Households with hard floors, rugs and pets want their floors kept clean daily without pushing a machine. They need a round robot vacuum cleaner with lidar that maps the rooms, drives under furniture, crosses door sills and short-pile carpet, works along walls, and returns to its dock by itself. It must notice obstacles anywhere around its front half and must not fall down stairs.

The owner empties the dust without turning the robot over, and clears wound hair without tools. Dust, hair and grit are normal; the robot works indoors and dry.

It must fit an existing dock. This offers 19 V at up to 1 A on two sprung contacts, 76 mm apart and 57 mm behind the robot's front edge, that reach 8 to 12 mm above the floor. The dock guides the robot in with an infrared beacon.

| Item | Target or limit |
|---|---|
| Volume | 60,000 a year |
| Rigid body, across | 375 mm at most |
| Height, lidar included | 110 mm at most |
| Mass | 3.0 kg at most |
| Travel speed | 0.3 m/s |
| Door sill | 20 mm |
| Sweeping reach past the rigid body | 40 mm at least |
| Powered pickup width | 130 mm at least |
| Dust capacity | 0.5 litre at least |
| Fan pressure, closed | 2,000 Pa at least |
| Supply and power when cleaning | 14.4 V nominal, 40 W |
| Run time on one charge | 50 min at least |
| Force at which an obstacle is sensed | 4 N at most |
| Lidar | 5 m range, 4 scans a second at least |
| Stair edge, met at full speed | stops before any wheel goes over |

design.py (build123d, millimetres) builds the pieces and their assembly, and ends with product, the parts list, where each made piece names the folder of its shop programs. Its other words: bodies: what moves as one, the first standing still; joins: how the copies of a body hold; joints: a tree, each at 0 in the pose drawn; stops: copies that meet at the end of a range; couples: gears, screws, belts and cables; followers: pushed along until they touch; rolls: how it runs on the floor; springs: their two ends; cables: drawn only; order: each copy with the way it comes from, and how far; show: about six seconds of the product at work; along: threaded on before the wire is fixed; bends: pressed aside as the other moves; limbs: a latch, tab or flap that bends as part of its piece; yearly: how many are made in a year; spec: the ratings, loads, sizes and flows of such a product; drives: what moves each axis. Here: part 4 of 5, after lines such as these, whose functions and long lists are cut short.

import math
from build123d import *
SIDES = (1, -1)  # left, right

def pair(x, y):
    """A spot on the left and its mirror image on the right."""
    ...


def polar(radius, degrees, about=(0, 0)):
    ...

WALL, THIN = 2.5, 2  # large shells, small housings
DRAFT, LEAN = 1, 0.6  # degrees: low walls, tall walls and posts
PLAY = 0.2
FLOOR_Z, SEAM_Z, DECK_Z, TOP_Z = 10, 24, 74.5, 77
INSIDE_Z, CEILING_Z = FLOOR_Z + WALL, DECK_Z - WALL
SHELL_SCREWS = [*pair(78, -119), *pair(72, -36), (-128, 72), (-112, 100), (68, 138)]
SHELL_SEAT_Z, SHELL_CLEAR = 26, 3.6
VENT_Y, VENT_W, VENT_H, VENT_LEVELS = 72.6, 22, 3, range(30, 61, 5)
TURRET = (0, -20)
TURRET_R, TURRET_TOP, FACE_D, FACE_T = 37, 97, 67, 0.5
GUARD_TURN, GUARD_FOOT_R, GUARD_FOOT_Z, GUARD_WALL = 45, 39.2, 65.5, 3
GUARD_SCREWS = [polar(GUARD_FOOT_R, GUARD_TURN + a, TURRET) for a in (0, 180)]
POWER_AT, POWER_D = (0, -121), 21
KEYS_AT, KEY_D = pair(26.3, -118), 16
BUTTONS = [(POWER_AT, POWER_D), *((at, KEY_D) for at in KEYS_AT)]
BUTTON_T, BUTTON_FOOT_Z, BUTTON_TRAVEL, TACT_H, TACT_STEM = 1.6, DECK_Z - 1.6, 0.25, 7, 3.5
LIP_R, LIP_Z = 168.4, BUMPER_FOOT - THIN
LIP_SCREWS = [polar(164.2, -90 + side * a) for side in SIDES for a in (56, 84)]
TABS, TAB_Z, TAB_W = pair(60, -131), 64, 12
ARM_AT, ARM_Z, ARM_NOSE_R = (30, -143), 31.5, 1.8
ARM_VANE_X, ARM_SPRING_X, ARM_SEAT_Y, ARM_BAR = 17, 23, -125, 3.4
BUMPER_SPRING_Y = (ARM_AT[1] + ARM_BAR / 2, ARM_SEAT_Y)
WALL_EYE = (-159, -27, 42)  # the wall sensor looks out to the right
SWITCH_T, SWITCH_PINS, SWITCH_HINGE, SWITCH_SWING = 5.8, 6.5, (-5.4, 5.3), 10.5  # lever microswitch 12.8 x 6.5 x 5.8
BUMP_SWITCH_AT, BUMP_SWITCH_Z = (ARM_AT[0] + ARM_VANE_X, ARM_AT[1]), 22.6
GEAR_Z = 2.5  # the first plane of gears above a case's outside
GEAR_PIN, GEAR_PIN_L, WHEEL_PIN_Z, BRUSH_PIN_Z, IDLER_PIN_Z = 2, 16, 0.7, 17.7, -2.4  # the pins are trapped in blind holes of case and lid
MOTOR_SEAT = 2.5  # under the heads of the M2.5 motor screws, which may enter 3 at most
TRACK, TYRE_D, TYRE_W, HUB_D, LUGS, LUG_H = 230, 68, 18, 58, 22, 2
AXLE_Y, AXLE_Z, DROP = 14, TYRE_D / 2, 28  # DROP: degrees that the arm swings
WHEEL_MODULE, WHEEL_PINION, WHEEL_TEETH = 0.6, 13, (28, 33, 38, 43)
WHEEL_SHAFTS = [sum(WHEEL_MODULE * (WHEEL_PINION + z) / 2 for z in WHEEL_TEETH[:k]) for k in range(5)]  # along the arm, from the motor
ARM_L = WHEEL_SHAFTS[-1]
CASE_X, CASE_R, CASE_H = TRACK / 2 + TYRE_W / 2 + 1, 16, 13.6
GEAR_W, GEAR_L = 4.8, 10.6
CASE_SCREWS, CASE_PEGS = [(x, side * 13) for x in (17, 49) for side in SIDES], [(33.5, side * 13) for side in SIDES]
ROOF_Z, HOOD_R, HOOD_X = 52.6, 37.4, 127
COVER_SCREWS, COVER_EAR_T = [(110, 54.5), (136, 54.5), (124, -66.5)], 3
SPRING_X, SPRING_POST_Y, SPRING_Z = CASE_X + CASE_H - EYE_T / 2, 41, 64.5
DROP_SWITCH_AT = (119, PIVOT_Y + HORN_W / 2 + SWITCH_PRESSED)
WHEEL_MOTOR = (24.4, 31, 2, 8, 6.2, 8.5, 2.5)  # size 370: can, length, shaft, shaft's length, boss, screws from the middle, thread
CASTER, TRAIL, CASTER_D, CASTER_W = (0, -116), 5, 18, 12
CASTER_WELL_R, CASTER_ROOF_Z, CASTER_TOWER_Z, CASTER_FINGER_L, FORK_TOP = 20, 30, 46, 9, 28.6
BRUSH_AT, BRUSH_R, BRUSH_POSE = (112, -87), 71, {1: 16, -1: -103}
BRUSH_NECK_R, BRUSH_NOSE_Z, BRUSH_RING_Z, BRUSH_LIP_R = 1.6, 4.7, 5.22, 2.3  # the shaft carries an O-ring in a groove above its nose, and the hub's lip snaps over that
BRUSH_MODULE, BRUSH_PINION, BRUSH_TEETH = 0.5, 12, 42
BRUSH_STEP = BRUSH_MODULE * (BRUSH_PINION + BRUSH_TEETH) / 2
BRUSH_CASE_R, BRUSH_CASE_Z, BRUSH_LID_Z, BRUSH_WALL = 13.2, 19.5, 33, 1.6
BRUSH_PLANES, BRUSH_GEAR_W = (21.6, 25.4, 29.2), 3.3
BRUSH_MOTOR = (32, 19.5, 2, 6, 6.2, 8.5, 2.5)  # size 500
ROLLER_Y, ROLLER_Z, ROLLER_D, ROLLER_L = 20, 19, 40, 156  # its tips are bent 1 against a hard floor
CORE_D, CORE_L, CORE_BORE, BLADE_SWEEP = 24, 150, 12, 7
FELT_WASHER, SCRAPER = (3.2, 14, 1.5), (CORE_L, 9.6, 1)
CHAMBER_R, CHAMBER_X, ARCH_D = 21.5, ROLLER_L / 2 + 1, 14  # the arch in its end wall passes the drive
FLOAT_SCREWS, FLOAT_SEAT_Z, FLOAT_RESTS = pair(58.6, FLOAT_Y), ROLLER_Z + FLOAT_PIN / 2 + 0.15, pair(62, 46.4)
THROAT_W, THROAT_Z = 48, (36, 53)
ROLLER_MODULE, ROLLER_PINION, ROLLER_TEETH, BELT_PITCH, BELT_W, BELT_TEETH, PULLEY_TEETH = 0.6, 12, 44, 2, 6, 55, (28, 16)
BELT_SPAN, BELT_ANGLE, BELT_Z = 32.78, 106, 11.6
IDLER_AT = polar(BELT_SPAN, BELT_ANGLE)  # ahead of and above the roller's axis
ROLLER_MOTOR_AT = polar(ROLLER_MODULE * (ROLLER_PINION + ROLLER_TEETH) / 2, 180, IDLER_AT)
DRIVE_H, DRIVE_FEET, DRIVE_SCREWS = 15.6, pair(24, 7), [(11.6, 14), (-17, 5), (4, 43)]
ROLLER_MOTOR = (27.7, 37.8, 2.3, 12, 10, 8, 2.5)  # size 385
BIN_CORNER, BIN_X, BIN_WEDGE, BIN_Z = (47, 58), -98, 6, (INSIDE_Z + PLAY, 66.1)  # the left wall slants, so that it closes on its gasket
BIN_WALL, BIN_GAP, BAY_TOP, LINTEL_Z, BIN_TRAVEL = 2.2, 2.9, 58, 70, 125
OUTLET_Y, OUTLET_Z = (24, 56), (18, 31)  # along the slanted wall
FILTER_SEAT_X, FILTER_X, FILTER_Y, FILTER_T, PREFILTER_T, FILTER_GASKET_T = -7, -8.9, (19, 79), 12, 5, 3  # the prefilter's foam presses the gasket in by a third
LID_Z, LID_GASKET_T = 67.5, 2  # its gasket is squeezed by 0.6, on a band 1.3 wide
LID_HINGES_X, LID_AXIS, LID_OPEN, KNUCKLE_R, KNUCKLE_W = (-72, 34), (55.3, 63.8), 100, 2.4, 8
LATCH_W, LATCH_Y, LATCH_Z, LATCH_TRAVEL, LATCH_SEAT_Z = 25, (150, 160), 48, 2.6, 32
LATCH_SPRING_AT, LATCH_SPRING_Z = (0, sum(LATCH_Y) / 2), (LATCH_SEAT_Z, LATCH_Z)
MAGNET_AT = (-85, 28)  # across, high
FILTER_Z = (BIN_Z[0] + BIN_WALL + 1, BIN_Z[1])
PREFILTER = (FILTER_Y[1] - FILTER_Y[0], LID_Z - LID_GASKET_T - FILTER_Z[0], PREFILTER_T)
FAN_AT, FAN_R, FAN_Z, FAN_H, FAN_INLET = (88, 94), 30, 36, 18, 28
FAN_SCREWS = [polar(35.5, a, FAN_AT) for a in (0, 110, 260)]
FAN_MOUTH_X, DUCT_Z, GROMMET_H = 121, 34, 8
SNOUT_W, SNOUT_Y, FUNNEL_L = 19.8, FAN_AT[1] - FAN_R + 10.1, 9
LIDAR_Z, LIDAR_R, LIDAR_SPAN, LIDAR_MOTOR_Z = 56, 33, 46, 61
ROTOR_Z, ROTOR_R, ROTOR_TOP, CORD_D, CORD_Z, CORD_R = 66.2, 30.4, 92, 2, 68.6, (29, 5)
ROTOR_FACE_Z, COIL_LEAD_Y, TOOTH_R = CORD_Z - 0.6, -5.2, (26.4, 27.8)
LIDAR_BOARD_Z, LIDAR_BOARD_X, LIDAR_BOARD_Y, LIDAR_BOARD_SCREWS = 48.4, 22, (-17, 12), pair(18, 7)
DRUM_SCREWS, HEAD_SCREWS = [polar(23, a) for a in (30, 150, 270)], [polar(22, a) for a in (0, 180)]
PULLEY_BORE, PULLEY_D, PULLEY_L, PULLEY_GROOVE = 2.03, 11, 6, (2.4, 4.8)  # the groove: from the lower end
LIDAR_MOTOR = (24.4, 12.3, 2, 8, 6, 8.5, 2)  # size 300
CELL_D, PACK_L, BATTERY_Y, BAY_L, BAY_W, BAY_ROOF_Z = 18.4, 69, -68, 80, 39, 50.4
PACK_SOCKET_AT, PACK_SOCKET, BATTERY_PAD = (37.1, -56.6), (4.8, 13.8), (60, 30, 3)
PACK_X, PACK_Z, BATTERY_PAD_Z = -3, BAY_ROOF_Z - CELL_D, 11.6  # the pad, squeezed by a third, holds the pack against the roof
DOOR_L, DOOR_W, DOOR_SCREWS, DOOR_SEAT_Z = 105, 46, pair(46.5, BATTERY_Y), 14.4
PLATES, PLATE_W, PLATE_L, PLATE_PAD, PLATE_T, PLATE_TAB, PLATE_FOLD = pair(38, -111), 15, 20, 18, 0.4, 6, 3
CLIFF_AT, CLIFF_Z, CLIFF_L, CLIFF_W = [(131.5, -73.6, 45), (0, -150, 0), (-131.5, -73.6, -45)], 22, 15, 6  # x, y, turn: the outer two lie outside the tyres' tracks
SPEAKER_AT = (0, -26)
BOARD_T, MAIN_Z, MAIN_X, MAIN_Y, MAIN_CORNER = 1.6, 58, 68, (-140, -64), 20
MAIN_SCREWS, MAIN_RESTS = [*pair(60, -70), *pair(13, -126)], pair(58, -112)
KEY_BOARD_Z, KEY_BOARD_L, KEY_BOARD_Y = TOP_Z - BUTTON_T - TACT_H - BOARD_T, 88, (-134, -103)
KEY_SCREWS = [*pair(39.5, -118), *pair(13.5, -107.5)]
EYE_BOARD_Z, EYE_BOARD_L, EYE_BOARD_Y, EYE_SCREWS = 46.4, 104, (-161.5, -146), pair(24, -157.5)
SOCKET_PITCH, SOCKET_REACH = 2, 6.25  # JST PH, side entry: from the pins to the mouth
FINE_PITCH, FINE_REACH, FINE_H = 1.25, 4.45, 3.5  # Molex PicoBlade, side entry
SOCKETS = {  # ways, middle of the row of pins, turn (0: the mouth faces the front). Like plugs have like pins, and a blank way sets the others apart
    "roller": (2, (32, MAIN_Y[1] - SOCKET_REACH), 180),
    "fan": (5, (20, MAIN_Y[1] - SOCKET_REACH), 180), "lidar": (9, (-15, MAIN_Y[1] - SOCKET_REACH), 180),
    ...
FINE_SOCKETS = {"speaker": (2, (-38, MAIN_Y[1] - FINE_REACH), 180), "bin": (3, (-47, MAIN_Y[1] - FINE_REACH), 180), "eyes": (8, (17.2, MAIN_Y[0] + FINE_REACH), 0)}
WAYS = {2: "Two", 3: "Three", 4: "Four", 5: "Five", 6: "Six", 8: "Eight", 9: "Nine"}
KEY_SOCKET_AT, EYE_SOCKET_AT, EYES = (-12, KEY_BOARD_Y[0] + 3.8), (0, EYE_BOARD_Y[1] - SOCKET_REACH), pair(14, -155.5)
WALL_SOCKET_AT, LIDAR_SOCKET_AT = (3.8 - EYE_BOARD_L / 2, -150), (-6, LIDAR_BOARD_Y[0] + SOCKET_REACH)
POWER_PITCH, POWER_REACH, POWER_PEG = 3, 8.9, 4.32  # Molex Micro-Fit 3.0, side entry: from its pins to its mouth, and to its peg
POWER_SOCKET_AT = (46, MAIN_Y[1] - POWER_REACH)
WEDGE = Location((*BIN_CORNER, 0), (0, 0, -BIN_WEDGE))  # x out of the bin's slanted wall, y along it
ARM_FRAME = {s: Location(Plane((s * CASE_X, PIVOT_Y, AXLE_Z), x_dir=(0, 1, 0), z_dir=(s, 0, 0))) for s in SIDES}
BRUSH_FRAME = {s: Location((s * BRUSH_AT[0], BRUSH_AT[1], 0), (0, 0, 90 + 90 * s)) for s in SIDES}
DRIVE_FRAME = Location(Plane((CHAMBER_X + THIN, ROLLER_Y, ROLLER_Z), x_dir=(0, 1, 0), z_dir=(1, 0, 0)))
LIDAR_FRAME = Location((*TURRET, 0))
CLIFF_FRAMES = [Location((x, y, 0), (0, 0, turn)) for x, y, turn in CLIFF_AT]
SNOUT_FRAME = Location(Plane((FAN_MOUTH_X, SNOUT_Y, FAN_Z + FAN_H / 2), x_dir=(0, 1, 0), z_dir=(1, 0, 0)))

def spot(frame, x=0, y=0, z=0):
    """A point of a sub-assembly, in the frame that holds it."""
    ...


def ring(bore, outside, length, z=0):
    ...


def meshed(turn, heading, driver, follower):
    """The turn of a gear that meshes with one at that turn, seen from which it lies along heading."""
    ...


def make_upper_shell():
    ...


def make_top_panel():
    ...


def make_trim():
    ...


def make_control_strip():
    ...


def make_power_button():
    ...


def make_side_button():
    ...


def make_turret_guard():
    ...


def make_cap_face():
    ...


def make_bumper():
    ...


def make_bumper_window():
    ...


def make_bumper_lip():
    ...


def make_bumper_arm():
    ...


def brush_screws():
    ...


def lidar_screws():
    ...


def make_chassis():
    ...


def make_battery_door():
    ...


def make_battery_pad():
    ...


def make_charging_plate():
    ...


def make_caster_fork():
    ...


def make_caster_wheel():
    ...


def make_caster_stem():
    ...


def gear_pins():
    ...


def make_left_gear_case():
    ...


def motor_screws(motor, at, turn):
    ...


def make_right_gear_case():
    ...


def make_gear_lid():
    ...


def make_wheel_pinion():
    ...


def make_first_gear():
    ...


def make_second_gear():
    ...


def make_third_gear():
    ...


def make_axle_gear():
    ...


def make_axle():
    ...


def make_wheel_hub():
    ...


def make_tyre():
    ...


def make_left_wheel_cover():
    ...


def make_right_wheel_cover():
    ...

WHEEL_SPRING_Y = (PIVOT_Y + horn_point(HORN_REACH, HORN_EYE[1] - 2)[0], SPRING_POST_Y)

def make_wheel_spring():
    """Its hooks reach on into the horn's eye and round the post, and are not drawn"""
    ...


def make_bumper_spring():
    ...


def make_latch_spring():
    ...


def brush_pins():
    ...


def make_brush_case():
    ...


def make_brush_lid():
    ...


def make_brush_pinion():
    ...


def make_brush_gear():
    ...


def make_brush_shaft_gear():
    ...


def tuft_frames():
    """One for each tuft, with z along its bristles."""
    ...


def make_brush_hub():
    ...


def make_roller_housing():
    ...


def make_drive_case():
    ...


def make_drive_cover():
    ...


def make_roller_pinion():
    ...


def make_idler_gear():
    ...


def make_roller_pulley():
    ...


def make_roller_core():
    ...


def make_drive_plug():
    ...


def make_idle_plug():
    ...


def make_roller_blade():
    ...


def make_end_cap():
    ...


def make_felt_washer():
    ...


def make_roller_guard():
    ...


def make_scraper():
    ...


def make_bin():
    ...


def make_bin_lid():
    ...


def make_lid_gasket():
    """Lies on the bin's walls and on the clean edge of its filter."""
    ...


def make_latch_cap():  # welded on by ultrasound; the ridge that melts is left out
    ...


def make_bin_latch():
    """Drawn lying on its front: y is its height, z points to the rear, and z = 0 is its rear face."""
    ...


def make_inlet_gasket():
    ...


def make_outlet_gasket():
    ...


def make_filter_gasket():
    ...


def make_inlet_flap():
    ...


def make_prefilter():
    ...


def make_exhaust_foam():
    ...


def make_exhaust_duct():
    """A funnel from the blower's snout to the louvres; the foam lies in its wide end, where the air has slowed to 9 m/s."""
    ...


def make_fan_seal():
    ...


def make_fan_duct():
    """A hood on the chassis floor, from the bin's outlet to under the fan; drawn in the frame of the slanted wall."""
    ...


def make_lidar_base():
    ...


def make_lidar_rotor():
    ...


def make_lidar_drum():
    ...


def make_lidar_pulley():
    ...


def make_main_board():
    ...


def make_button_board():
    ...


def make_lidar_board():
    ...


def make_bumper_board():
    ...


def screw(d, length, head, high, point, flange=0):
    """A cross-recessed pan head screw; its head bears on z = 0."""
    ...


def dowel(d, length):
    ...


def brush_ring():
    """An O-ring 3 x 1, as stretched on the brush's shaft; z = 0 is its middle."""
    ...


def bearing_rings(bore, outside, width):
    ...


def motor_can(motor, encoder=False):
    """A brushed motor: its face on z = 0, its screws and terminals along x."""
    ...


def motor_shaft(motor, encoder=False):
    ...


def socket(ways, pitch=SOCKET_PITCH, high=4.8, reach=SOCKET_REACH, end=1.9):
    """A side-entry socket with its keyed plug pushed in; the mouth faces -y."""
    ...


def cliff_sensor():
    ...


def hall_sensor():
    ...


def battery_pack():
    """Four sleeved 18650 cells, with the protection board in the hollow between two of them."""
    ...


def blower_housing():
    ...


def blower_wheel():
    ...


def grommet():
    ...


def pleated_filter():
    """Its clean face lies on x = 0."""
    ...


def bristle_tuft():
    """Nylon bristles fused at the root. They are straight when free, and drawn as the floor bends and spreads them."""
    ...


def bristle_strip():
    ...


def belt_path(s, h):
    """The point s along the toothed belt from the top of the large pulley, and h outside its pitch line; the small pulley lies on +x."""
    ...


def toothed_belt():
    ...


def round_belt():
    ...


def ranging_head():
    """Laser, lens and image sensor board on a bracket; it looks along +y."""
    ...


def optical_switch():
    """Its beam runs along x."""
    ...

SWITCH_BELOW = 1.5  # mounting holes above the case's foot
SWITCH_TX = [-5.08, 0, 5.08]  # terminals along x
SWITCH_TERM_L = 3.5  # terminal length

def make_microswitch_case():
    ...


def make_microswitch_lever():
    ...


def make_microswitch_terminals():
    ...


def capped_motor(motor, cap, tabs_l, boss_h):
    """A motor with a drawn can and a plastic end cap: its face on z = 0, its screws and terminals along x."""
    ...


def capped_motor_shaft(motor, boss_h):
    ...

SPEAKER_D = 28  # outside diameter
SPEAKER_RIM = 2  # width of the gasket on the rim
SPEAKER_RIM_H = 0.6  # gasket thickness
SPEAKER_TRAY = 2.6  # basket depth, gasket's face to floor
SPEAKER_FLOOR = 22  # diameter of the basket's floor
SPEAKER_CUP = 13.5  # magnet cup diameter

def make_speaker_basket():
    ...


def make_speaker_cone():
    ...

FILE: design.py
def make_speaker_gasket():
    with BuildPart() as gasket:
        Cylinder(SPEAKER_D / 2, SPEAKER_RIM_H, align=(Align.CENTER, Align.CENTER, Align.MAX))
        Cylinder(SPEAKER_D / 2 - SPEAKER_RIM, SPEAKER_RIM_H, align=(Align.CENTER, Align.CENTER, Align.MAX), mode=Mode.SUBTRACT)
    return gasket.part


def make_speaker_terminals():
    wide = (SPEAKER_FLOOR - SPEAKER_CUP) / 2 - 0.6
    with BuildPart() as terminals:
        with Locations((0, -(SPEAKER_FLOOR + SPEAKER_CUP) / 4, -SPEAKER_TRAY - 0.5)):
            Box(SPEAKER_CUP * 0.38, wide, 0.6, align=(Align.CENTER, Align.CENTER, Align.MAX))
        with Locations((-SPEAKER_CUP * 0.1, -(SPEAKER_FLOOR + SPEAKER_CUP) / 4, -SPEAKER_TRAY - 1.1), (SPEAKER_CUP * 0.1, -(SPEAKER_FLOOR + SPEAKER_CUP) / 4, -SPEAKER_TRAY - 1.1)):
            Cylinder(min(wide, SPEAKER_CUP * 0.2) * 0.4, 0.2, align=(Align.CENTER, Align.CENTER, Align.MAX))  # solder
    return terminals.part


TACT_SWITCH_W = 6  # body, both ways
TACT_SWITCH_HB = 3.5  # height of the body over the board
TACT_SWITCH_PY = 4.5  # terminals apart along y
TACT_SWITCH_LEG = 0.7  # terminal width
TACT_SWITCH_SPAN = 9  # width over the terminals


def make_tact_switch_body():
    side = TACT_SWITCH_W / 2
    leg = [(side - 0.3, 1), (side - 0.3, 1.3), (side + 0.7, 1.3), (side + 0.7, 0.3), (TACT_SWITCH_SPAN / 2, 0.3), (TACT_SWITCH_SPAN / 2, 0), (side + 0.4, 0), (side + 0.4, 1)]
    with BuildPart() as body:
        with Locations((0, 0, (TACT_SWITCH_HB - 0.4) / 2)):
            Box(TACT_SWITCH_W, TACT_SWITCH_W, TACT_SWITCH_HB - 0.4)
        with Locations((0, 0, TACT_SWITCH_HB - 0.2)):
            Box(TACT_SWITCH_W - 0.3, TACT_SWITCH_W - 0.3, 0.4)  # the steel cover
        with Locations(*[(s * 0.38 * TACT_SWITCH_W, t * 0.38 * TACT_SWITCH_W, TACT_SWITCH_HB + 0.1) for s in (-1, 1) for t in (-1, 1)]):
            Cylinder(0.07 * TACT_SWITCH_W, 0.2)  # the pegs that rivet it on
        with Locations((0, 0, TACT_SWITCH_HB)):
            Cylinder(TACT_STEM / 2 + 0.1, 2.6, mode=Mode.SUBTRACT)
        for y in (-TACT_SWITCH_PY / 2, TACT_SWITCH_PY / 2):
            with BuildSketch(Plane.XZ.offset(y)):
                with BuildLine():
                    Polyline(*leg, close=True)
                make_face()
                mirror(about=Plane.YZ)
            extrude(amount=TACT_SWITCH_LEG / 2, both=True)
    return body.part


def make_tact_switch_button():
    with BuildPart() as button:
        with Locations((0, 0, TACT_SWITCH_HB - 0.8)):
            Cylinder(TACT_STEM / 2, TACT_H - TACT_SWITCH_HB + 0.8, align=(Align.CENTER, Align.CENTER, Align.MIN))
        chamfer(button.faces().sort_by(Axis.Z)[-1].edges(), 0.15)
    return button.part


# ---------------------------------------------------------------- places

FLIP = Rot(180, 0, 0)
X_WAY = Rot(0, 90, 0)


def from_above(spots, z, frame=Location()):
    return [frame * Pos(*p, z) for p in spots]


def from_below(spots, z, frame=Location()):
    return [frame * Pos(*p, z) * FLIP for p in spots]


def wheel_gear_place(side, stage):
    """Stage 0 is the motor's pinion and 4 the axle's gear; the second gear lies the other way up."""
    turn = 0
    for count in WHEEL_TEETH[:stage]:
        turn = meshed(turn, 0, WHEEL_PINION, count)
    z = (GEAR_Z - 0.1, GEAR_Z, GEAR_Z + GEAR_L, GEAR_Z, GEAR_Z + GEAR_L - GEAR_W)[stage]
    return ARM_FRAME[side] * Pos(WHEEL_SHAFTS[stage], 0, z) * Rot(0, 0, turn) * (FLIP if stage == 2 else Location())


def brush_gear_place(side, stage):
    """Stage 0 is the brush's own gear and 3 the motor's pinion."""
    turn = BRUSH_POSE[side] - (90 + 90 * side)
    for _ in range(stage):
        turn = meshed(turn, 0, BRUSH_TEETH, BRUSH_PINION)
    z = (0, BRUSH_PLANES[1] + BRUSH_GEAR_W, BRUSH_PLANES[2] + BRUSH_GEAR_W, BRUSH_PLANES[2] + BRUSH_GEAR_W + 0.1)[stage]
    return BRUSH_FRAME[side] * Pos(stage * BRUSH_STEP, 0, z) * Rot(0, 0, turn) * (FLIP if stage else Location())


def pulley_turn(tooth, centre):
    """The turn at which a pulley's groove takes that tooth of the belt."""
    x, y = belt_path((tooth + 0.5) * BELT_PITCH, 0)
    return BELT_ANGLE + math.degrees(math.atan2(y, x - centre))


def on_bin_wall(frame, z, inside=False):
    """A place on a drafted wall of the bin at height z; the frame's x points out of the wall's top edge."""
    wall = frame * Pos(0, 0, BIN_Z[1]) * Rot(0, LEAN, 0) * Pos(-BIN_WALL * inside, 0, z - BIN_Z[1])
    return wall * Location(Plane((0, 0, 0), x_dir=(0, 1, 0), z_dir=(-1 if inside else 1, 0, 0)))


def on_filter(x, way):
    """A place on a face of the pleated filter."""
    return FILTER_PLACE * Location(Plane((x, sum(FILTER_Y) / 2, PREFILTER[1] / 2), x_dir=(0, 1, 0), z_dir=(way, 0, 0)))


def front_wall(x):
    return Location((x, BIN_CORNER[1], 0), (0, 0, -90))


def along_y(x, y, z):
    return Location((x, y, z), (-90, 0, 0))


PULLEY_STEP = 360 / PULLEY_TEETH[0]
ROLLER_TURN, IDLER_TURN = pulley_turn(47, 0) % PULLEY_STEP + 3 * PULLEY_STEP, pulley_turn(20, BELT_SPAN)
ROLLER_PLACE = DRIVE_FRAME * Pos(0, 0, -CHAMBER_X - THIN) * Rot(0, 0, ROLLER_TURN)
ROLLER_MOTOR_PLACE = DRIVE_FRAME * Pos(*ROLLER_MOTOR_AT) * Rot(0, 0, 90)
END_CAP_PLACE = DRIVE_FRAME * Pos(0, 0, -2 * CHAMBER_X - THIN) * FLIP
LIDAR_MOTOR_PLACE = LIDAR_FRAME * Pos(-LIDAR_SPAN, 0, LIDAR_MOTOR_Z)
AXLE_PLACE = {s: ARM_FRAME[s] * Pos(ARM_L, 0) for s in SIDES}
WHEEL_MOTOR_PLACE = {s: ARM_FRAME[s] * Rot(0, 0, 90 * s) for s in SIDES}
BRUSH_MOTOR_PLACE = {s: BRUSH_FRAME[s] * Pos(3 * BRUSH_STEP, 0, BRUSH_LID_Z + BRUSH_WALL) * Rot(0, 0, -90 * s) * FLIP for s in SIDES}
BRUSH_PLACE = {s: Location((s * BRUSH_AT[0], BRUSH_AT[1], 0), (0, 0, BRUSH_POSE[s])) for s in SIDES}
BUMP_ARM_PLACE = {s: Location((s * ARM_AT[0], ARM_AT[1], ARM_Z), (0, 90 - 90 * s, 0)) for s in SIDES}
BUMP_SWITCH_PLACE = {s: Pos(s * BUMP_SWITCH_AT[0], BUMP_SWITCH_AT[1], BUMP_SWITCH_Z) for s in SIDES}
DROP_SWITCH_PLACE = {s: Pos(s * DROP_SWITCH_AT[0], DROP_SWITCH_AT[1], ROOF_Z + SWITCH_T / 2) * Rot(0, 90 + 90 * s, 180) * Pos(0, 0, -SWITCH_T / 2) for s in SIDES}
LIDAR_SWITCH_PLACE = LIDAR_FRAME * Location((0, -sum(TOOTH_R) / 2, LIDAR_Z + THIN), (0, 0, 90))
PACK_SOCKET_PLACE = Location(Plane((*PACK_SOCKET_AT, BAY_ROOF_Z + WALL - 0.8), x_dir=(0, 1, 0), z_dir=(1, 0, 0))) * Pos(0, 0, -PACK_SOCKET[0] / 2)
CASTER_AXLE = (CASTER[0], CASTER[1] + TRAIL, CASTER_D / 2)
MAIN_TOP, KEY_BOARD_TOP = MAIN_Z + BOARD_T, KEY_BOARD_Z + BOARD_T
HALL_Y = BIN_CORNER[1] - BIN_GAP - 1.6 - (BAY_TOP - MAGNET_AT[1]) * math.tan(math.radians(LEAN))
FLAP_PLACE = on_bin_wall(front_wall(0), sum(THROAT_Z) / 2 + 2, inside=True)
FILTER_PLACE = WEDGE * Pos(FILTER_X, 0, FILTER_Z[0]) * Rot(0, LEAN, 0)  # it leans with its drafted seat
SPEAKER_PLACE = Pos(*SPEAKER_AT, INSIDE_Z) * Rot(0, 0, 90) * FLIP
PLATE_TABS = [(x, y + PLATE_L / 2 - 2, INSIDE_Z + PLATE_T) for x, y in PLATES]
POWER_SOCKET_PLACE = Location((*POWER_SOCKET_AT, MAIN_TOP), (0, 0, 180))
WALL_SOCKET_PLACE = Location((*WALL_SOCKET_AT, EYE_BOARD_Z + BOARD_T), (0, 0, -90))
WALL_EYE_PLACE = Pos(*WALL_EYE) * Rot(0, LEAN, 0) * Location(Plane((0, 0, 0), x_dir=(0, 0, 1), z_dir=(1, 0, 0)))
LIDAR_BOARD_FRAME = LIDAR_FRAME * Pos(0, 0, LIDAR_BOARD_Z + BOARD_T)


def socket_places(ways):
    return [Location((*at, MAIN_TOP), (0, 0, turn)) for count, at, turn in SOCKETS.values() if count == ways]


def fine_socket(name):
    ways, at, turn = FINE_SOCKETS[name]
    return Location((*at, MAIN_TOP), (0, 0, turn)) * socket(ways, FINE_PITCH, FINE_H, FINE_REACH, 1.5)


if __name__ == "__main__":
    long_screw, short_screw, hub_ring = screw(2.9, 9.5, 5.5, 2.4, True), screw(2.2, 6.5, 4.2, 1.8, True), brush_ring()
    flange_screw, motor_screw, lidar_motor_screw = screw(2.9, 8, 5.5, 2.4, True, 9), screw(2.5, 5, 5, 2.1, False), screw(2, 5, 4, 1.6, False)
    axle_rings, roller_rings, lidar_rings = bearing_rings(6, 13, 5), bearing_rings(10, 19, 5), bearing_rings(20, 32, 7)
    side_button, bumper_arm, bumper_spring, wheel_spring = make_side_button(), make_bumper_arm(), make_bumper_spring(), make_wheel_spring()
    gear_lid, axle, axle_gear, hub, tyre = make_gear_lid(), make_axle(), make_axle_gear(), make_wheel_hub(), make_tyre()
    wheel_pinion, first_gear, second_gear, third_gear = make_wheel_pinion(), make_first_gear(), make_second_gear(), make_third_gear()
    brush_case, brush_lid, brush_hub, tuft = make_brush_case(), make_brush_lid(), make_brush_hub(), bristle_tuft()
    brush_pinion, brush_gear, brush_shaft_gear = make_brush_pinion(), make_brush_gear(), make_brush_shaft_gear()
    wheel_motor, wheel_shaft, brush_motor, brush_shaft = motor_can(WHEEL_MOTOR, True), motor_shaft(WHEEL_MOTOR, True), motor_can(BRUSH_MOTOR), motor_shaft(BRUSH_MOTOR)
    switch, lever, terminals, tact, stem = make_microswitch_case(), make_microswitch_lever(), make_microswitch_terminals(), make_tact_switch_body(), make_tact_switch_button()
    cliff, opto, contact, mount = cliff_sensor(), optical_switch(), make_charging_plate(), grommet()
    blade, bristles, gear_pin, axle_bush = make_roller_blade(), bristle_strip(), dowel(GEAR_PIN, GEAR_PIN_L), ring(4, 8, 3)
    sockets = {ways: socket(ways) for ways in WAYS}
    assembly = Compound(children=[
        Location() * make_chassis(),  # Chassis-1
        Location() * make_upper_shell(),  # Upper shell-1
        *[place * long_screw for place in from_below(SHELL_SCREWS, SHELL_SEAT_Z - THIN)],  # Shell screw
        Location() * make_top_panel(),  # Top panel-1
        Location() * make_trim(),  # Trim-1
        Location() * make_control_strip(),  # Control strip-1
        LIDAR_FRAME * Rot(0, 0, GUARD_TURN) * make_turret_guard(),  # Turret guard-1
        Pos(*TURRET, TURRET_TOP - FACE_T) * make_cap_face(),  # Cap face-1
        *[place * long_screw for place in from_below(GUARD_SCREWS, GUARD_FOOT_Z - THIN)],  # Turret screw
        Pos(*POWER_AT) * make_power_button(),  # Power button-1
        *[Pos(*at) * side_button for at in KEYS_AT],  # Side button
        *[Pos(*at, KEY_BOARD_TOP) * tact for at, _ in BUTTONS],  # Tactile switch
        *[Pos(*at, KEY_BOARD_TOP) * stem for at, _ in BUTTONS],  # Tactile stem
        Pos(0, 0, KEY_BOARD_Z) * make_button_board(),  # Button board-1
        Pos(*KEY_SOCKET_AT, KEY_BOARD_TOP) * socket(6, 1, 2.9, 3),  # Button socket-1
        *[place * short_screw for place in from_below(KEY_SCREWS, KEY_BOARD_Z)],  # Button board screw

        Location() * make_bumper(),  # Bumper-1
        Location() * make_bumper_window(),  # Bumper window-1
        Location() * make_bumper_lip(),  # Bumper lip-1
        *[place * short_screw for place in from_below(LIP_SCREWS, LIP_Z)],  # Lip screw
        *[place * flange_screw for place in from_below(TABS, TAB_Z - PLAY)],  # Tab screw
        Pos(0, 0, EYE_BOARD_Z) * make_bumper_board(),  # Bumper board-1
        Location((*EYE_SOCKET_AT, EYE_BOARD_Z + BOARD_T), (0, 0, 180)) * sockets[8],  # Bumper socket-1
        WALL_SOCKET_PLACE * socket(4, 1, 2.9, 3),  # Wall socket-1
        WALL_EYE_PLACE * cliff,  # Wall sensor-1
        *[place * short_screw for place in from_below(EYE_SCREWS, EYE_BOARD_Z)],  # Bumper board screw
        *[BUMP_ARM_PLACE[s] * bumper_arm for s in SIDES],  # Bumper arm
        *[place * flange_screw for place in from_above(pair(*ARM_AT), ARM_Z + 3 + PLAY)],  # Arm screw
        *[along_y(s * (ARM_AT[0] + ARM_SPRING_X), BUMPER_SPRING_Y[0], ARM_Z) * bumper_spring for s in SIDES],  # Bumper spring
        *[BUMP_SWITCH_PLACE[s] * opto for s in SIDES],  # Bump switch

        ARM_FRAME[1] * make_left_gear_case(),  # Left gear case-1
        ARM_FRAME[-1] * make_right_gear_case(),  # Right gear case-1
        *[ARM_FRAME[s] * gear_lid for s in SIDES],  # Gear lid
        *[place * short_screw for s in SIDES for place in from_above(CASE_SCREWS, CASE_H + THIN, ARM_FRAME[s])],  # Gear lid screw
        *[WHEEL_MOTOR_PLACE[s] * wheel_motor for s in SIDES],  # Wheel motor
        *[WHEEL_MOTOR_PLACE[s] * wheel_shaft for s in SIDES],  # Wheel motor shaft
        *[place * motor_screw for s in SIDES for place in from_above(motor_screws(WHEEL_MOTOR, (0, 0), 90), MOTOR_SEAT, ARM_FRAME[s])],  # Wheel motor screw
        *[place * gear_pin for s in SIDES for place in from_above(gear_pins(), WHEEL_PIN_Z, ARM_FRAME[s])],  # Wheel gear pin
        *[wheel_gear_place(s, 0) * wheel_pinion for s in SIDES],  # Wheel pinion
        *[wheel_gear_place(s, 1) * first_gear for s in SIDES],  # First gear
        *[wheel_gear_place(s, 2) * second_gear for s in SIDES],  # Second gear
        *[wheel_gear_place(s, 3) * third_gear for s in SIDES],  # Third gear
        *[wheel_gear_place(s, 4) * axle_gear for s in SIDES],  # Axle gear
        *[AXLE_PLACE[s] * axle for s in SIDES],  # Axle
        *[AXLE_PLACE[s] * Pos(0, 0, -4.5) * axle_rings[0] for s in SIDES],  # Axle bearing inner
        *[AXLE_PLACE[s] * Pos(0, 0, -4.5) * axle_rings[1] for s in SIDES],  # Axle bearing outer
        *[AXLE_PLACE[s] * Pos(0, 0, CASE_H - 0.2) * axle_bush for s in SIDES],  # Axle bush
        *[AXLE_PLACE[s] * Pos(0, 0, TRACK / 2 - CASE_X) * hub for s in SIDES],  # Wheel hub
        *[AXLE_PLACE[s] * Pos(0, 0, TRACK / 2 - CASE_X) * tyre for s in SIDES],  # Tyre
        Location() * make_left_wheel_cover(),  # Left wheel cover-1
        Location() * make_right_wheel_cover(),  # Right wheel cover-1
        *[Pos(s * x, y, AXLE_Z + COVER_EAR_T) * long_screw for s in SIDES for x, y in COVER_SCREWS],  # Wheel cover screw
        *[along_y(s * SPRING_X, WHEEL_SPRING_Y[0], SPRING_Z) * wheel_spring for s in SIDES],  # Wheel spring
        *[DROP_SWITCH_PLACE[s] * switch for s in SIDES],  # Drop switch
        *[DROP_SWITCH_PLACE[s] * lever for s in SIDES],  # Drop lever
        *[DROP_SWITCH_PLACE[s] * terminals for s in SIDES],  # Drop terminals

        Pos(*CASTER) * make_caster_fork(),  # Caster fork-1
        Pos(*CASTER, FORK_TOP) * make_caster_stem(),  # Caster stem-1
        Pos(*CASTER_AXLE) * X_WAY * make_caster_wheel(),  # Caster wheel-1
        Pos(*CASTER_AXLE) * X_WAY * Pos(0, 0, -10) * dowel(3, 20),  # Caster pin-1

        *[BRUSH_FRAME[s] * brush_case for s in SIDES],  # Brush case
        *[BRUSH_FRAME[s] * brush_lid for s in SIDES],  # Brush lid
        *[place * long_screw for place in from_above(brush_screws(), BRUSH_LID_Z + BRUSH_WALL)],  # Brush drive screw
        *[BRUSH_MOTOR_PLACE[s] * brush_motor for s in SIDES],  # Brush motor
        *[BRUSH_MOTOR_PLACE[s] * brush_shaft for s in SIDES],  # Brush motor shaft
        *[place * motor_screw for s in SIDES for place in from_below(motor_screws(BRUSH_MOTOR, (3 * BRUSH_STEP, 0), 90), BRUSH_LID_Z + BRUSH_WALL - MOTOR_SEAT, BRUSH_FRAME[s])],  # Brush motor screw
        *[place * gear_pin for s in SIDES for place in from_above(brush_pins(), BRUSH_PIN_Z, BRUSH_FRAME[s])],  # Brush gear pin
        *[brush_gear_place(s, 3) * brush_pinion for s in SIDES],  # Brush pinion
        *[brush_gear_place(s, stage) * brush_gear for s in SIDES for stage in (1, 2)],  # Brush gear
        *[brush_gear_place(s, 0) * brush_shaft_gear for s in SIDES],  # Brush shaft gear
        *[BRUSH_PLACE[s] * brush_hub for s in SIDES],  # Brush hub
        *[BRUSH_PLACE[s] * frame * tuft for s in SIDES for frame in tuft_frames()],  # Bristle tuft
        *[place * hub_ring for place in from_above(pair(*BRUSH_AT), BRUSH_RING_Z)],  # Brush ring

        Location() * make_roller_housing(),  # Roller housing-1
        *[place * flange_screw for place in from_above(FLOAT_SCREWS, FLOAT_SEAT_Z)],  # Housing screw
        DRIVE_FRAME * make_drive_case(),  # Drive case-1
        *[place * long_screw for place in from_above(DRIVE_FEET, THIN, DRIVE_FRAME)],  # Drive case screw
        DRIVE_FRAME * make_drive_cover(),  # Drive cover-1
        *[place * short_screw for place in from_above(DRIVE_SCREWS, DRIVE_H + 1.8, DRIVE_FRAME)],  # Drive cover screw
        ROLLER_MOTOR_PLACE * capped_motor(ROLLER_MOTOR, 5.5, 5, 2),  # Roller motor-1
        ROLLER_MOTOR_PLACE * capped_motor_shaft(ROLLER_MOTOR, 2),  # Roller motor shaft-1
        *[place * motor_screw for place in from_above(motor_screws(ROLLER_MOTOR, ROLLER_MOTOR_AT, 90), MOTOR_SEAT, DRIVE_FRAME)],  # Roller motor screw
        DRIVE_FRAME * Pos(*ROLLER_MOTOR_AT, GEAR_Z - 0.1) * Rot(0, 0, meshed(IDLER_TURN, 180, ROLLER_TEETH, ROLLER_PINION)) * make_roller_pinion(),  # Roller pinion-1
        DRIVE_FRAME * Pos(*IDLER_AT, GEAR_Z) * Rot(0, 0, IDLER_TURN) * make_idler_gear(),  # Idler gear-1
        DRIVE_FRAME * Pos(*IDLER_AT, IDLER_PIN_Z) * dowel(3, 20),  # Idler pin-1
        DRIVE_FRAME * Pos(0, 0, BELT_Z) * Rot(0, 0, BELT_ANGLE) * toothed_belt(),  # Roller belt-1
        DRIVE_FRAME * Rot(0, 0, ROLLER_TURN) * make_roller_pulley(),  # Roller pulley-1
        DRIVE_FRAME * Pos(0, 0, THIN) * roller_rings[0],  # Roller bearing inner-1
        DRIVE_FRAME * Pos(0, 0, THIN) * roller_rings[1],  # Roller bearing outer-1
        ROLLER_PLACE * make_roller_core(),  # Roller core-1
        *[ROLLER_PLACE * Rot(0, 0, a) * blade for a in (0, 180)],  # Roller blade
        *[ROLLER_PLACE * Rot(0, 0, a) * bristles for a in (90, 270)],  # Bristle strip
        ROLLER_PLACE * Pos(0, 0, CORE_L / 2) * make_drive_plug(),  # Drive plug-1
        ROLLER_PLACE * Pos(0, 0, -CORE_L / 2) * FLIP * make_idle_plug(),  # Idle plug-1
        ROLLER_PLACE * Pos(0, 0, 6 - CORE_L / 2) * FLIP * dowel(3, 16),  # Roller pin-1
        ROLLER_PLACE * Pos(0, 0, -CORE_L / 2 - THIN) * FLIP * make_felt_washer(),  # Felt washer-1
        END_CAP_PLACE * make_end_cap(),  # End cap-1
        END_CAP_PLACE * ring(3.04, 6, 6),  # Roller bush-1
        Location() * make_roller_guard(),  # Roller guard-1
        Location((0, ROLLER_Y + CHAMBER_R + 0.1, FLOOR_Z - THIN - 0.4), (-135, 0, 0)) * Pos(0, SCRAPER[1] / 2) * make_scraper(),  # Scraper-1

        Location() * make_bin(),  # Bin-1
        Location() * make_bin_lid(),  # Bin lid-1
        *[Pos(x - GEAR_PIN_L / 2, *LID_AXIS) * X_WAY * gear_pin for x in LID_HINGES_X],  # Lid pin
        Pos(0, 0, LID_Z - LID_GASKET_T) * make_lid_gasket(),  # Lid gasket-1
        Location() * make_latch_cap(),  # Latch cap-1
        Location(Plane((0, LATCH_Y[1], LATCH_Z), x_dir=(-1, 0, 0), z_dir=(0, 1, 0))) * make_bin_latch(),  # Bin latch-1
        Pos(*LATCH_SPRING_AT, LATCH_SEAT_Z) * make_latch_spring(),  # Latch spring-1
        on_bin_wall(front_wall(0), sum(THROAT_Z) / 2) * make_inlet_gasket(),  # Inlet gasket-1
        FLAP_PLACE * make_inlet_flap(),  # Inlet flap-1
        on_bin_wall(WEDGE * Pos(0, sum(OUTLET_Y) / 2), sum(OUTLET_Z) / 2) * make_outlet_gasket(),  # Outlet gasket-1
        on_bin_wall(front_wall(MAGNET_AT[0]), MAGNET_AT[1], inside=True) * dowel(6, 3),  # Bin magnet-1
        FILTER_PLACE * pleated_filter(),  # Pleated filter-1
        on_filter(0, 1) * make_filter_gasket(),  # Filter gasket-1
        on_filter(-FILTER_T, -1) * make_prefilter(),  # Prefilter-1
        Location((MAGNET_AT[0], HALL_Y, MAGNET_AT[1]), (90 - LEAN, 0, 0)) * hall_sensor(),  # Bin sensor-1

        WEDGE * make_fan_duct(),  # Fan duct-1
        Pos(*FAN_AT, DUCT_Z) * make_fan_seal(),  # Fan seal-1
        Pos(*FAN_AT) * blower_housing(),  # Blower-1

        Pos(*FAN_AT) * blower_wheel(),  # Blower wheel-1
        *[place * mount for place in from_above(FAN_SCREWS, DUCT_Z)],  # Blower grommet
        *[place * flange_screw for place in from_above(FAN_SCREWS, DUCT_Z + GROMMET_H)],  # Blower screw
        SNOUT_FRAME * make_exhaust_duct(),  # Exhaust duct-1
        SNOUT_FRAME * Pos(VENT_Y - SNOUT_Y, 0, FUNNEL_L) * make_exhaust_foam(),  # Exhaust foam-1

        LIDAR_FRAME * make_lidar_base(),  # Lidar base-1
        *[place * long_screw for place in from_above(lidar_screws(), LIDAR_Z + THIN)],  # Lidar screw
        LIDAR_FRAME * Pos(0, 0, ROTOR_Z - 7.7) * lidar_rings[0],  # Lidar bearing inner-1
        LIDAR_FRAME * Pos(0, 0, ROTOR_Z - 7.7) * lidar_rings[1],  # Lidar bearing outer-1
        LIDAR_FRAME * make_lidar_rotor(),  # Lidar rotor-1
        LIDAR_FRAME * make_lidar_drum(),  # Lidar drum-1
        LIDAR_FRAME * ranging_head(),  # Ranging head-1
        *[place * short_screw for place in from_below(DRUM_SCREWS + HEAD_SCREWS, ROTOR_Z, LIDAR_FRAME)],  # Rotor screw
        LIDAR_FRAME * ring(8.1, 12.4, 6.5, LIDAR_Z + THIN),  # Fixed coil-1
        LIDAR_FRAME * ring(13.4, 16.3, 6, LIDAR_Z + THIN + 1),  # Turning coil-1
        LIDAR_SWITCH_PLACE * opto,  # Lidar switch-1
        LIDAR_FRAME * Pos(0, 0, LIDAR_BOARD_Z) * make_lidar_board(),  # Lidar board-1
        LIDAR_BOARD_FRAME * Pos(*LIDAR_SOCKET_AT) * sockets[6],  # Lidar socket-1
        *[place * short_screw for place in from_below(LIDAR_BOARD_SCREWS, LIDAR_BOARD_Z, LIDAR_FRAME)],  # Lidar board screw
        LIDAR_MOTOR_PLACE * capped_motor(LIDAR_MOTOR, 2.5, 2.5, 1.2),  # Lidar motor-1
        LIDAR_MOTOR_PLACE * capped_motor_shaft(LIDAR_MOTOR, 1.2),  # Lidar motor shaft-1
        *[place * lidar_motor_screw for place in from_above(motor_screws(LIDAR_MOTOR, (0, 0), 0), MOTOR_SEAT, LIDAR_MOTOR_PLACE)],  # Lidar motor screw
        LIDAR_FRAME * Pos(-LIDAR_SPAN, 0, CORD_Z - sum(PULLEY_GROOVE) / 2) * make_lidar_pulley(),  # Lidar pulley-1
        LIDAR_FRAME * Pos(0, 0, CORD_Z) * round_belt(),  # Lidar belt-1

        Pos(PACK_X, BATTERY_Y, PACK_Z) * battery_pack(),  # Battery-1
        PACK_SOCKET_PLACE * socket(3, 5),  # Battery socket-1
        Pos(0, BATTERY_Y) * make_battery_door(),  # Battery door-1
        Pos(0, BATTERY_Y, BATTERY_PAD_Z) * make_battery_pad(),  # Battery pad-1
        *[place * long_screw for place in from_below(DOOR_SCREWS, DOOR_SEAT_Z)],  # Door screw
        *[place * contact for place in from_above(PLATES, FLOOR_Z)],  # Charging plate
        *[frame * Pos(0, 0, CLIFF_Z) * cliff for frame in CLIFF_FRAMES],  # Cliff sensor
        SPEAKER_PLACE * make_speaker_basket(),  # Speaker-1
        SPEAKER_PLACE * make_speaker_cone(),  # Speaker cone-1
        SPEAKER_PLACE * make_speaker_gasket(),  # Speaker gasket-1
        SPEAKER_PLACE * make_speaker_terminals(),  # Speaker terminals-1
        Pos(0, 0, MAIN_Z) * make_main_board(),  # Main board-1
        *[place * long_screw for place in from_above(MAIN_SCREWS, MAIN_TOP)],  # Main board screw
        POWER_SOCKET_PLACE * socket(3, POWER_PITCH, 5.6, POWER_REACH),  # Power socket-1
        *[place * sockets[2] for place in socket_places(2)],  # Two-way socket
        *[place * sockets[3] for place in socket_places(3)],  # Three-way socket
        *[place * sockets[4] for place in socket_places(4)],  # Four-way socket
        *[place * sockets[5] for place in socket_places(5)],  # Five-way socket
        *[place * sockets[6] for place in socket_places(6)],  # Six-way socket
        *[place * sockets[8] for place in socket_places(8)],  # Eight-way socket
        *[place * sockets[9] for place in socket_places(9)],  # Nine-way socket
        fine_socket("speaker"),  # Speaker socket-1
        fine_socket("bin"),  # Bin socket-1
        fine_socket("eyes"),  # Eye socket-1
    ])


# ---------------------------------------------------------------- product

UP, DOWN, FRONT, REAR, LEFT, RIGHT = [0, 0, 1], [0, 0, -1], [0, -1, 0], [0, 1, 0], [1, 0, 0], [-1, 0, 0]
HANDS = [(1, "left", 1), (-1, "right", 2)]  # side, name, number of its copies
POM, BLACK, GLOSS, WHITE, GREY, TEAL = "acetal (POM)", "#1d1e20 plastic", "#141517 plastic", "#ece9e0 plastic", "#55585c plastic", "#2aa7bd plastic"
BLOWER = "brushless fan motor with blower wheel, housing, driver and grommets, 14.4 V 22 W, 2500 Pa"
SWITCH, SPEAKER = "subminiature microswitch with long leaf lever, 13 x 6, 3 A, PCB", "small loudspeaker 28 x 5, 8 ohm, 0.5 W"


def made(name, material, finish, **more):
    return {name: {"folder": name.lower().replace(" ", "_"), "material": material, "finish": finish, **more}}


def bought(names, sold_as, material=None, finish=None, grams=None, **more):
    words = {"bought": sold_as, "material": material, "finish": finish, "grams": grams, **more}
    return {name: {key: value for key, value in words.items() if value is not None} for name in names.split(", ")}


def motor_entries(name, sold_as, motor, grams, shaft_grams):
    pitch = {2: 0.4, 2.5: 0.45}[motor[6]]
    threads = [{"male": False, "d": motor[6], "pitch": pitch, "from": [x, 0, 0], "to": [x, 0, -3]} for x, _ in pair(motor[5], 0)]
    return bought(name, sold_as, "steel", "zinc steel", grams, threads=threads) | bought(name + " shaft", sold_as, "steel", "steel", shaft_grams)


def copies(name, count, lot=1):
    """The copies of a piece, or its second, third ... lot of so many."""
    return [f"{name}-{k + 1 + count * (lot - 1)}" for k in range(count)]


def each(names, number=1):
    return [f"{name}-{number}" for name in names.split(", ")]


def put(names, way=None, travel=30, **more):
    step = {"put": [names] if isinstance(names, str) else names, **more}
    return step | {"from": way, "travel": travel} if way else step


def group(name, *steps):
    return {"group": name, "steps": list(steps)}


def hinge(name, on, at, axis, **more):
    return {"name": name, "type": "hinge", "on": on, "moves": name, "at": list(at), "axis": axis, **more}


def slide(name, on, at, axis, travel, **more):
    return {"name": name, "type": "slide", "on": on, "moves": name, "at": list(at), "axis": axis, "range": [0, travel], **more}


def mesh(follows, drive, ratio, *between):
    return {"follows": follows, "drive": drive, "ratio": ratio, "between": list(between)}


def wires(d, colours, starts, ends, points=(), body="frame", onto="frame", leaving=None, twist=None):
    """Wires that run side by side through the points. starts and ends: where the first and the last of them begin and end. twist: the row's turn at each point."""
    colours, starts, ends = colours.split(), [Vector(p) for p in starts], [Vector(p) for p in ends]
    way = [(starts[0] + starts[1]) / 2, *map(Vector, points), (ends[0] + ends[1]) / 2]
    headings = [leaving or way[1] - way[0], *((b - a).normalized() + (c - b).normalized() for a, b, c in zip(way, way[1:], way[2:])), way[-1] - way[-2]]
    rows, gaps = [starts], len(colours) - 1
    flat = starts[1] - starts[0] if gaps else Vector(LEFT)
    for point, heading, turn in zip(way[1:-1], headings[1:], twist or [0] * len(points)):
        flat = heading.cross(flat).cross(heading).normalized()
        rows.append([point + flat.rotate(Axis((0, 0, 0), heading), turn) * side * (d + 0.05) * gaps / 2 for side in (-1, 1)])
    rows.append(ends)
    on = [body] * (len(rows) - 1) + [onto]
    rounded = lambda vector: [round(v, 2) for v in vector]
    return [{"d": d, "finish": colour + " rubber", "through": [[name, rounded(a + (b - a) * k / max(gaps, 1)), rounded(heading.normalized())] for name, (a, b), heading in zip(on, rows, headings)]}
            for k, colour in enumerate(colours)]


def lead(plug, colours, points, ends, pin=1, d=1.1, onto="frame", twist=None):
    """Wires from a plug on the main board, from that pin on."""
    ways, at, turn = (SOCKETS | FINE_SOCKETS)[plug]
    pitch, reach, high = (SOCKET_PITCH, SOCKET_REACH, 2.4) if plug in SOCKETS else (FINE_PITCH, FINE_REACH, FINE_H / 2)
    frame = Location((*at, MAIN_TOP + high), (0, 0, turn))
    starts = [spot(frame, (number - (ways + 1) / 2) * pitch, -reach - 1.8) for number in (pin, pin + len(colours.split()) - 1)]
    return wires(d, colours, starts, ends, points, onto=onto, leaving=Vector(*polar(1, turn - 90)), twist=twist)


def tabs(frame, x, y, z):
    """Two terminals, one on each side of a part's middle; the first lies at x. A socket's pin 1 lies toward -x."""
    return [spot(frame, side * x, y, z) for side in SIDES]


def motor_tabs(frame, motor):
    """Its plus terminal, then its minus."""
    return tabs(frame, 0.33 * motor[0], 0, -motor[1] - 2)


def switch_tabs(frame):
    return tabs(frame, SWITCH_TX[-1], -SWITCH_BELOW - SWITCH_TERM_L, SWITCH_T / 2)


def sided(side, *points):
    return [(side * x, y, z) for x, y, z in points]


pieces = {
    **made("Chassis", "PC-ABS V0", BLACK), **made("Upper shell", "ABS", BLACK), **made("Top panel", "acrylic", "#2b2e31 plastic"), **made("Trim", "ABS", "chrome"),
    **made("Control strip", "acrylic", "#222426 plastic"), **made("Turret guard", "ABS", GLOSS), **made("Cap face", "aluminium 5052-H32", "#464a55 anodised aluminium"),
    **made("Power button", "PC", "#2a2c2f plastic"), **made("Side button", "PC", "#2a2c2f plastic"),
    **made("Bumper", "ABS", "#232527 plastic"), **made("Bumper window", "PC", "#17120f plastic"), **made("Bumper lip", "ABS", BLACK), **made("Bumper arm", POM, BLACK),
    **made("Bumper spring", "spring steel", "steel"), **made("Wheel spring", "spring steel", "steel"), **made("Latch spring", "spring steel", "steel"),
    **made("Left gear case", "PA6-GF30", BLACK), **made("Right gear case", "PA6-GF30", BLACK), **made("Gear lid", "PA6-GF30", BLACK),
    **made("Wheel pinion", "PA6", WHITE), **made("First gear", POM, WHITE), **made("Second gear", "PA6", WHITE), **made("Third gear", POM, WHITE), **made("Axle gear", "PA6", WHITE),
    **made("Axle", "cold-heading steel C10C", "zinc steel"), **made("Wheel hub", "ABS", BLACK), **made("Tyre", "TPE", "dark grey rubber"),
    **made("Left wheel cover", "ABS", BLACK), **made("Right wheel cover", "ABS", BLACK),
    **made("Caster fork", POM, BLACK), **made("Caster wheel", "PA6", GREY), **made("Caster stem", "cold-heading steel C10C", "zinc steel"),
    **made("Brush case", POM, BLACK), **made("Brush lid", POM, BLACK), **made("Brush pinion", "PA6", WHITE), **made("Brush gear", POM, WHITE), **made("Brush shaft gear", "PA6", WHITE),
    **made("Brush hub", "ABS", BLACK),
    **made("Roller housing", "ABS", BLACK), **made("Drive case", "PA6-GF30", BLACK), **made("Drive cover", "PA6-GF30", BLACK),
    **made("Roller pinion", "PA6", WHITE), **made("Idler gear", POM, WHITE), **made("Roller pulley", POM, WHITE),
    **made("Roller core", "ABS", TEAL), **made("Roller blade", "TPE", "grey rubber"), **made("Drive plug", "PA6", GREY), **made("Idle plug", "PA6", GREY),
    **made("Felt washer", "felt", "grey felt"), **made("End cap", "ABS", TEAL), **made("Roller guard", "ABS", GREY), **made("Scraper", "rubber", "black rubber"),
    **made("Bin", "ABS", "#26282b plastic"), **made("Bin lid", "ABS", GREY), **made("Latch cap", "ABS", BLACK), **made("Bin latch", POM, GREY),
    **made("Inlet gasket", "foam", "black foam"), **made("Outlet gasket", "foam", "black foam"), **made("Inlet flap", "rubber", "black rubber"), **made("Prefilter", "foam", "grey foam"),
    **made("Lid gasket", "foam", "black foam"), **made("Filter gasket", "foam", "black foam"), **made("Battery pad", "foam", "black foam"),
    **made("Fan duct", "ABS", GREY), **made("Exhaust duct", "ABS", GREY), **made("Fan seal", "foam", "black foam"), **made("Exhaust foam", "foam", "grey foam"),
    **made("Lidar base", "ABS", BLACK), **made("Lidar rotor", "ABS", BLACK), **made("Lidar drum", "ABS", GLOSS), **made("Lidar pulley", "brass C360", "brass"),
    **made("Battery door", "ABS", BLACK), **made("Charging plate", "steel DC01", "nickel", set=True),
    **made("Main board", "FR4", "green"), **made("Button board", "FR4", "green"), **made("Bumper board", "FR4", "green"), **made("Lidar board", "FR4", "green"),

    **bought("Shell screw, Turret screw, Wheel cover screw, Brush drive screw, Drive case screw, Lidar screw, Door screw, Main board screw", "TAPPING 2.9x9.5"),
    **bought("Button board screw, Lip screw, Bumper board screw, Gear lid screw, Drive cover screw, Rotor screw, Lidar board screw", "TAPPING 2.2x6.5"), **bought("Brush ring", "O-ring 3 x 1, nitrile rubber", "rubber", "black rubber", 0.01, flexible=True),
    **bought("Tab screw, Arm screw, Blower screw, Housing screw", "flanged tapping screw 2.9 x 8", "steel", "zinc steel", 0.9, threads=[{"male": True, "d": 2.9, "pitch": -1.3, "from": [0, 0, 0], "to": [0, 0, -8]}]),
    **bought("Wheel motor screw, Brush motor screw, Roller motor screw", "ISO7045 M2.5x5"), **bought("Lidar motor screw", "ISO7045 M2x5"),  # set with thread locker
    **bought("Wheel gear pin, Brush gear pin", "ISO2338 2x16"), **bought("Idler pin", "ISO2338 3x20"), **bought("Roller pin", "ISO2338 3x16"),
    **bought("Caster pin", "steel pin 3 x 20, knurled at one end", "steel", "steel", 1.1), **bought("Lid pin", "steel pin 2 x 16, knurled at one end", "steel", "steel", 0.4),  # these knurls and those of the motors' shafts are drawn smooth
    **bought("Axle bearing inner, Axle bearing outer", "BEARING 686"), **bought("Roller bearing inner, Roller bearing outer", "BEARING 6800"), **bought("Lidar bearing inner, Lidar bearing outer", "BEARING 6804"),
    **bought("Axle bush", "sintered bronze bush 4 x 8 x 3", "sintered bronze", "bronze", 0.8), **bought("Roller bush", "sintered bronze bush 3 x 6 x 6", "sintered bronze", "bronze", 0.8),
    **motor_entries("Wheel motor", "brushed DC motor 370 with Hall encoder, 12 V, 5600 rpm, 0.003 N m, stall 0.018 N m 1.1 A, knurled shaft", WHEEL_MOTOR, 54, 3),
    **motor_entries("Brush motor", "brushed DC motor 500, 12 V, 6500 rpm, 0.0012 N m, stall 0.006 N m 0.4 A, knurled shaft", BRUSH_MOTOR, 44, 0.6),
    **motor_entries("Roller motor", "small brushed DC motor 385, 12 V, 9500 rpm, knurled shaft", ROLLER_MOTOR, 75.2, 0.48),
    **motor_entries("Lidar motor", "small brushed DC motor 300, 6 V, 5000 rpm", LIDAR_MOTOR, 21.6, 0.24),
    **bought("Blower", BLOWER, "PBT", "#2e3033 plastic", 105), **bought("Blower wheel", BLOWER, "PBT", WHITE, 14), **bought("Blower grommet", BLOWER, "rubber", "grey rubber", 0.4),
    **bought("Drop switch", SWITCH, "pbt", "black plastic", 0.45), **bought("Drop lever", SWITCH, "stainless steel", "steel", 0.2, flexible=True), **bought("Drop terminals", SWITCH, "brass", "silver-plated", 0.066),
    **bought("Tactile switch", "tactile switch 6 x 6 x 7, surface mount, 1.6 N", "pa6", "black plastic", 0.25), **bought("Tactile stem", "tactile switch 6 x 6 x 7, surface mount, 1.6 N", "pom", "grey plastic", 0.06),
    **bought("Two-way socket", "JST PH socket and plug, 2 ways, 2 A", "pa6", WHITE, 0.3), **bought("Four-way socket", "JST PH socket and plug, 4 ways, 2 A", "pa6", WHITE, 0.5),
    **bought("Six-way socket, Lidar socket", "JST PH socket and plug, 6 ways, 2 A", "pa6", WHITE, 0.7), **bought("Eight-way socket, Bumper socket", "JST PH socket and plug, 8 ways, 2 A", "pa6", WHITE, 0.9),
    **bought("Three-way socket", "JST PH socket and plug, 3 ways, 2 A", "pa6", WHITE, 0.4), **bought("Five-way socket", "JST PH socket and plug, 5 ways, 2 A", "pa6", WHITE, 0.6),
    **bought("Nine-way socket", "JST PH socket and plug, 9 ways, 2 A", "pa6", WHITE, 1), **bought("Speaker socket", "Molex PicoBlade socket and plug, 2 ways, 1 A", "pa6", WHITE, 0.1),
    **bought("Bin socket", "Molex PicoBlade socket and plug, 3 ways, 1 A", "pa6", WHITE, 0.15), **bought("Eye socket", "Molex PicoBlade socket and plug, 8 ways, 1 A", "pa6", WHITE, 0.3),
    **bought("Button socket", "JST SH socket and plug, 6 ways, 1 A", "pa6", WHITE, 0.2), **bought("Battery socket", "wire-to-wire socket and plug, 3 ways, 5 mm pitch, 7 A", "pa6", WHITE, 1.2),
    **bought("Wall socket", "JST SH socket and plug, 4 ways, 1 A", "pa6", WHITE, 0.15), **bought("Power socket", "Molex Micro-Fit 3.0 socket and plug, 3 ways, 8.5 A", "pa6", BLACK, 1.4),
    **bought("Cliff sensor, Wall sensor", "infrared reflex sensor 3.3 V 20 mA, housed", "PC", "#3a0d10 plastic", 2), **bought("Bin sensor", "Hall switch module 3.3 V", "FR4", "green", 0.6), **bought("Bin magnet", "MAGNET 6x3"),
    **bought("Speaker", SPEAKER, "zinc steel", "zinc steel", 5.2), **bought("Speaker cone", SPEAKER, "paper or polyester film", "black", 0.16, flexible=True),
    **bought("Speaker gasket", SPEAKER, "grey board", "grey", 0.08), **bought("Speaker terminals", SPEAKER, "epoxy board with solder pads", "green", 0.03),
    **bought("Battery", "lithium-ion battery pack 14.4 V 2600 mAh, four 18650 cells, with protection board and thermistor", "steel", "#7fc96b plastic", 195),
    **bought("Pleated filter", "pleated HEPA filter 60 x 50 x 12, with pull tab", "paper", "white", 9),
    **bought("Bristle tuft", "nylon bristle tuft 3.2 x 58", "PA6", "#1a1b1c plastic", 0.5, flexible=True), **bought("Bristle strip", "nylon strip brush 150 x 11", "PA6", "#1a1b1c plastic", 2.6, flexible=True),
    **bought("Roller belt", "timing belt round-tooth 2 mm, 6 wide, endless, 110 long, 55 teeth", "rubber", "black rubber", 0.8, flexible=True),
    **bought("Lidar belt", "round drive belt 2 mm, soft silicone, endless, 200 long", "silicone", "black rubber", 0.8, flexible=True),
    **bought("Ranging head", "laser triangulation ranging head, class 1, 5 V, 6 m, with optical data link", "zinc", "#2e3033 plastic", 28),
    **bought("Fixed coil", "wireless power transmitter coil 5 V 1 W", "copper", "copper", 3), **bought("Turning coil", "wireless power receiver coil 5 V 1 W", "copper", "copper", 2.5),
    **bought("Lidar switch, Bump switch", "slotted optical switch, 3 mm gap, 3.3 to 5 V", "PC", "black plastic", 0.4),
}

bodies = {
    "frame": ["Chassis-1"],
    "bumper": [*each("Bumper, Bumper window, Bumper lip, Bumper board, Bumper socket, Wall socket, Wall sensor"), *copies("Lip screw", 4), *copies("Bumper board screw", 2)],
    "caster": each("Caster fork, Caster stem, Caster pin"), "caster wheel": ["Caster wheel-1"],
    "brush deck": [*each("Roller housing, Drive case, Drive cover, Roller motor, Idler pin, Roller belt, Roller bearing outer, End cap, Roller bush, Roller guard, Scraper"),
                   *copies("Drive case screw", 2), *copies("Drive cover screw", 3), *copies("Roller motor screw", 2)],
    "roller": [*each("Roller core, Drive plug, Idle plug, Roller pin, Felt washer, Roller pulley, Roller bearing inner"), *copies("Roller blade", 2), *copies("Bristle strip", 2)],
    "roller idler": ["Idler gear-1"], "roller motor": each("Roller motor shaft, Roller pinion"),
    "lidar": [*each("Lidar rotor, Lidar drum, Ranging head, Turning coil, Lidar bearing inner"), *copies("Rotor screw", 5)],
    "lidar motor": each("Lidar motor shaft, Lidar pulley"), "fan": ["Blower wheel-1"],
    "bin": [*each("Bin, Latch cap, Latch spring, Inlet gasket, Inlet flap, Outlet gasket, Bin magnet, Pleated filter, Filter gasket, Prefilter"), *copies("Lid pin", 2)],
    "bin lid": each("Bin lid, Lid gasket"), "latch": ["Bin latch-1"],
    "power button": ["Power button-1", "Tactile stem-1"], "dock button": ["Side button-1", "Tactile stem-2"], "wifi button": ["Side button-2", "Tactile stem-3"],
}
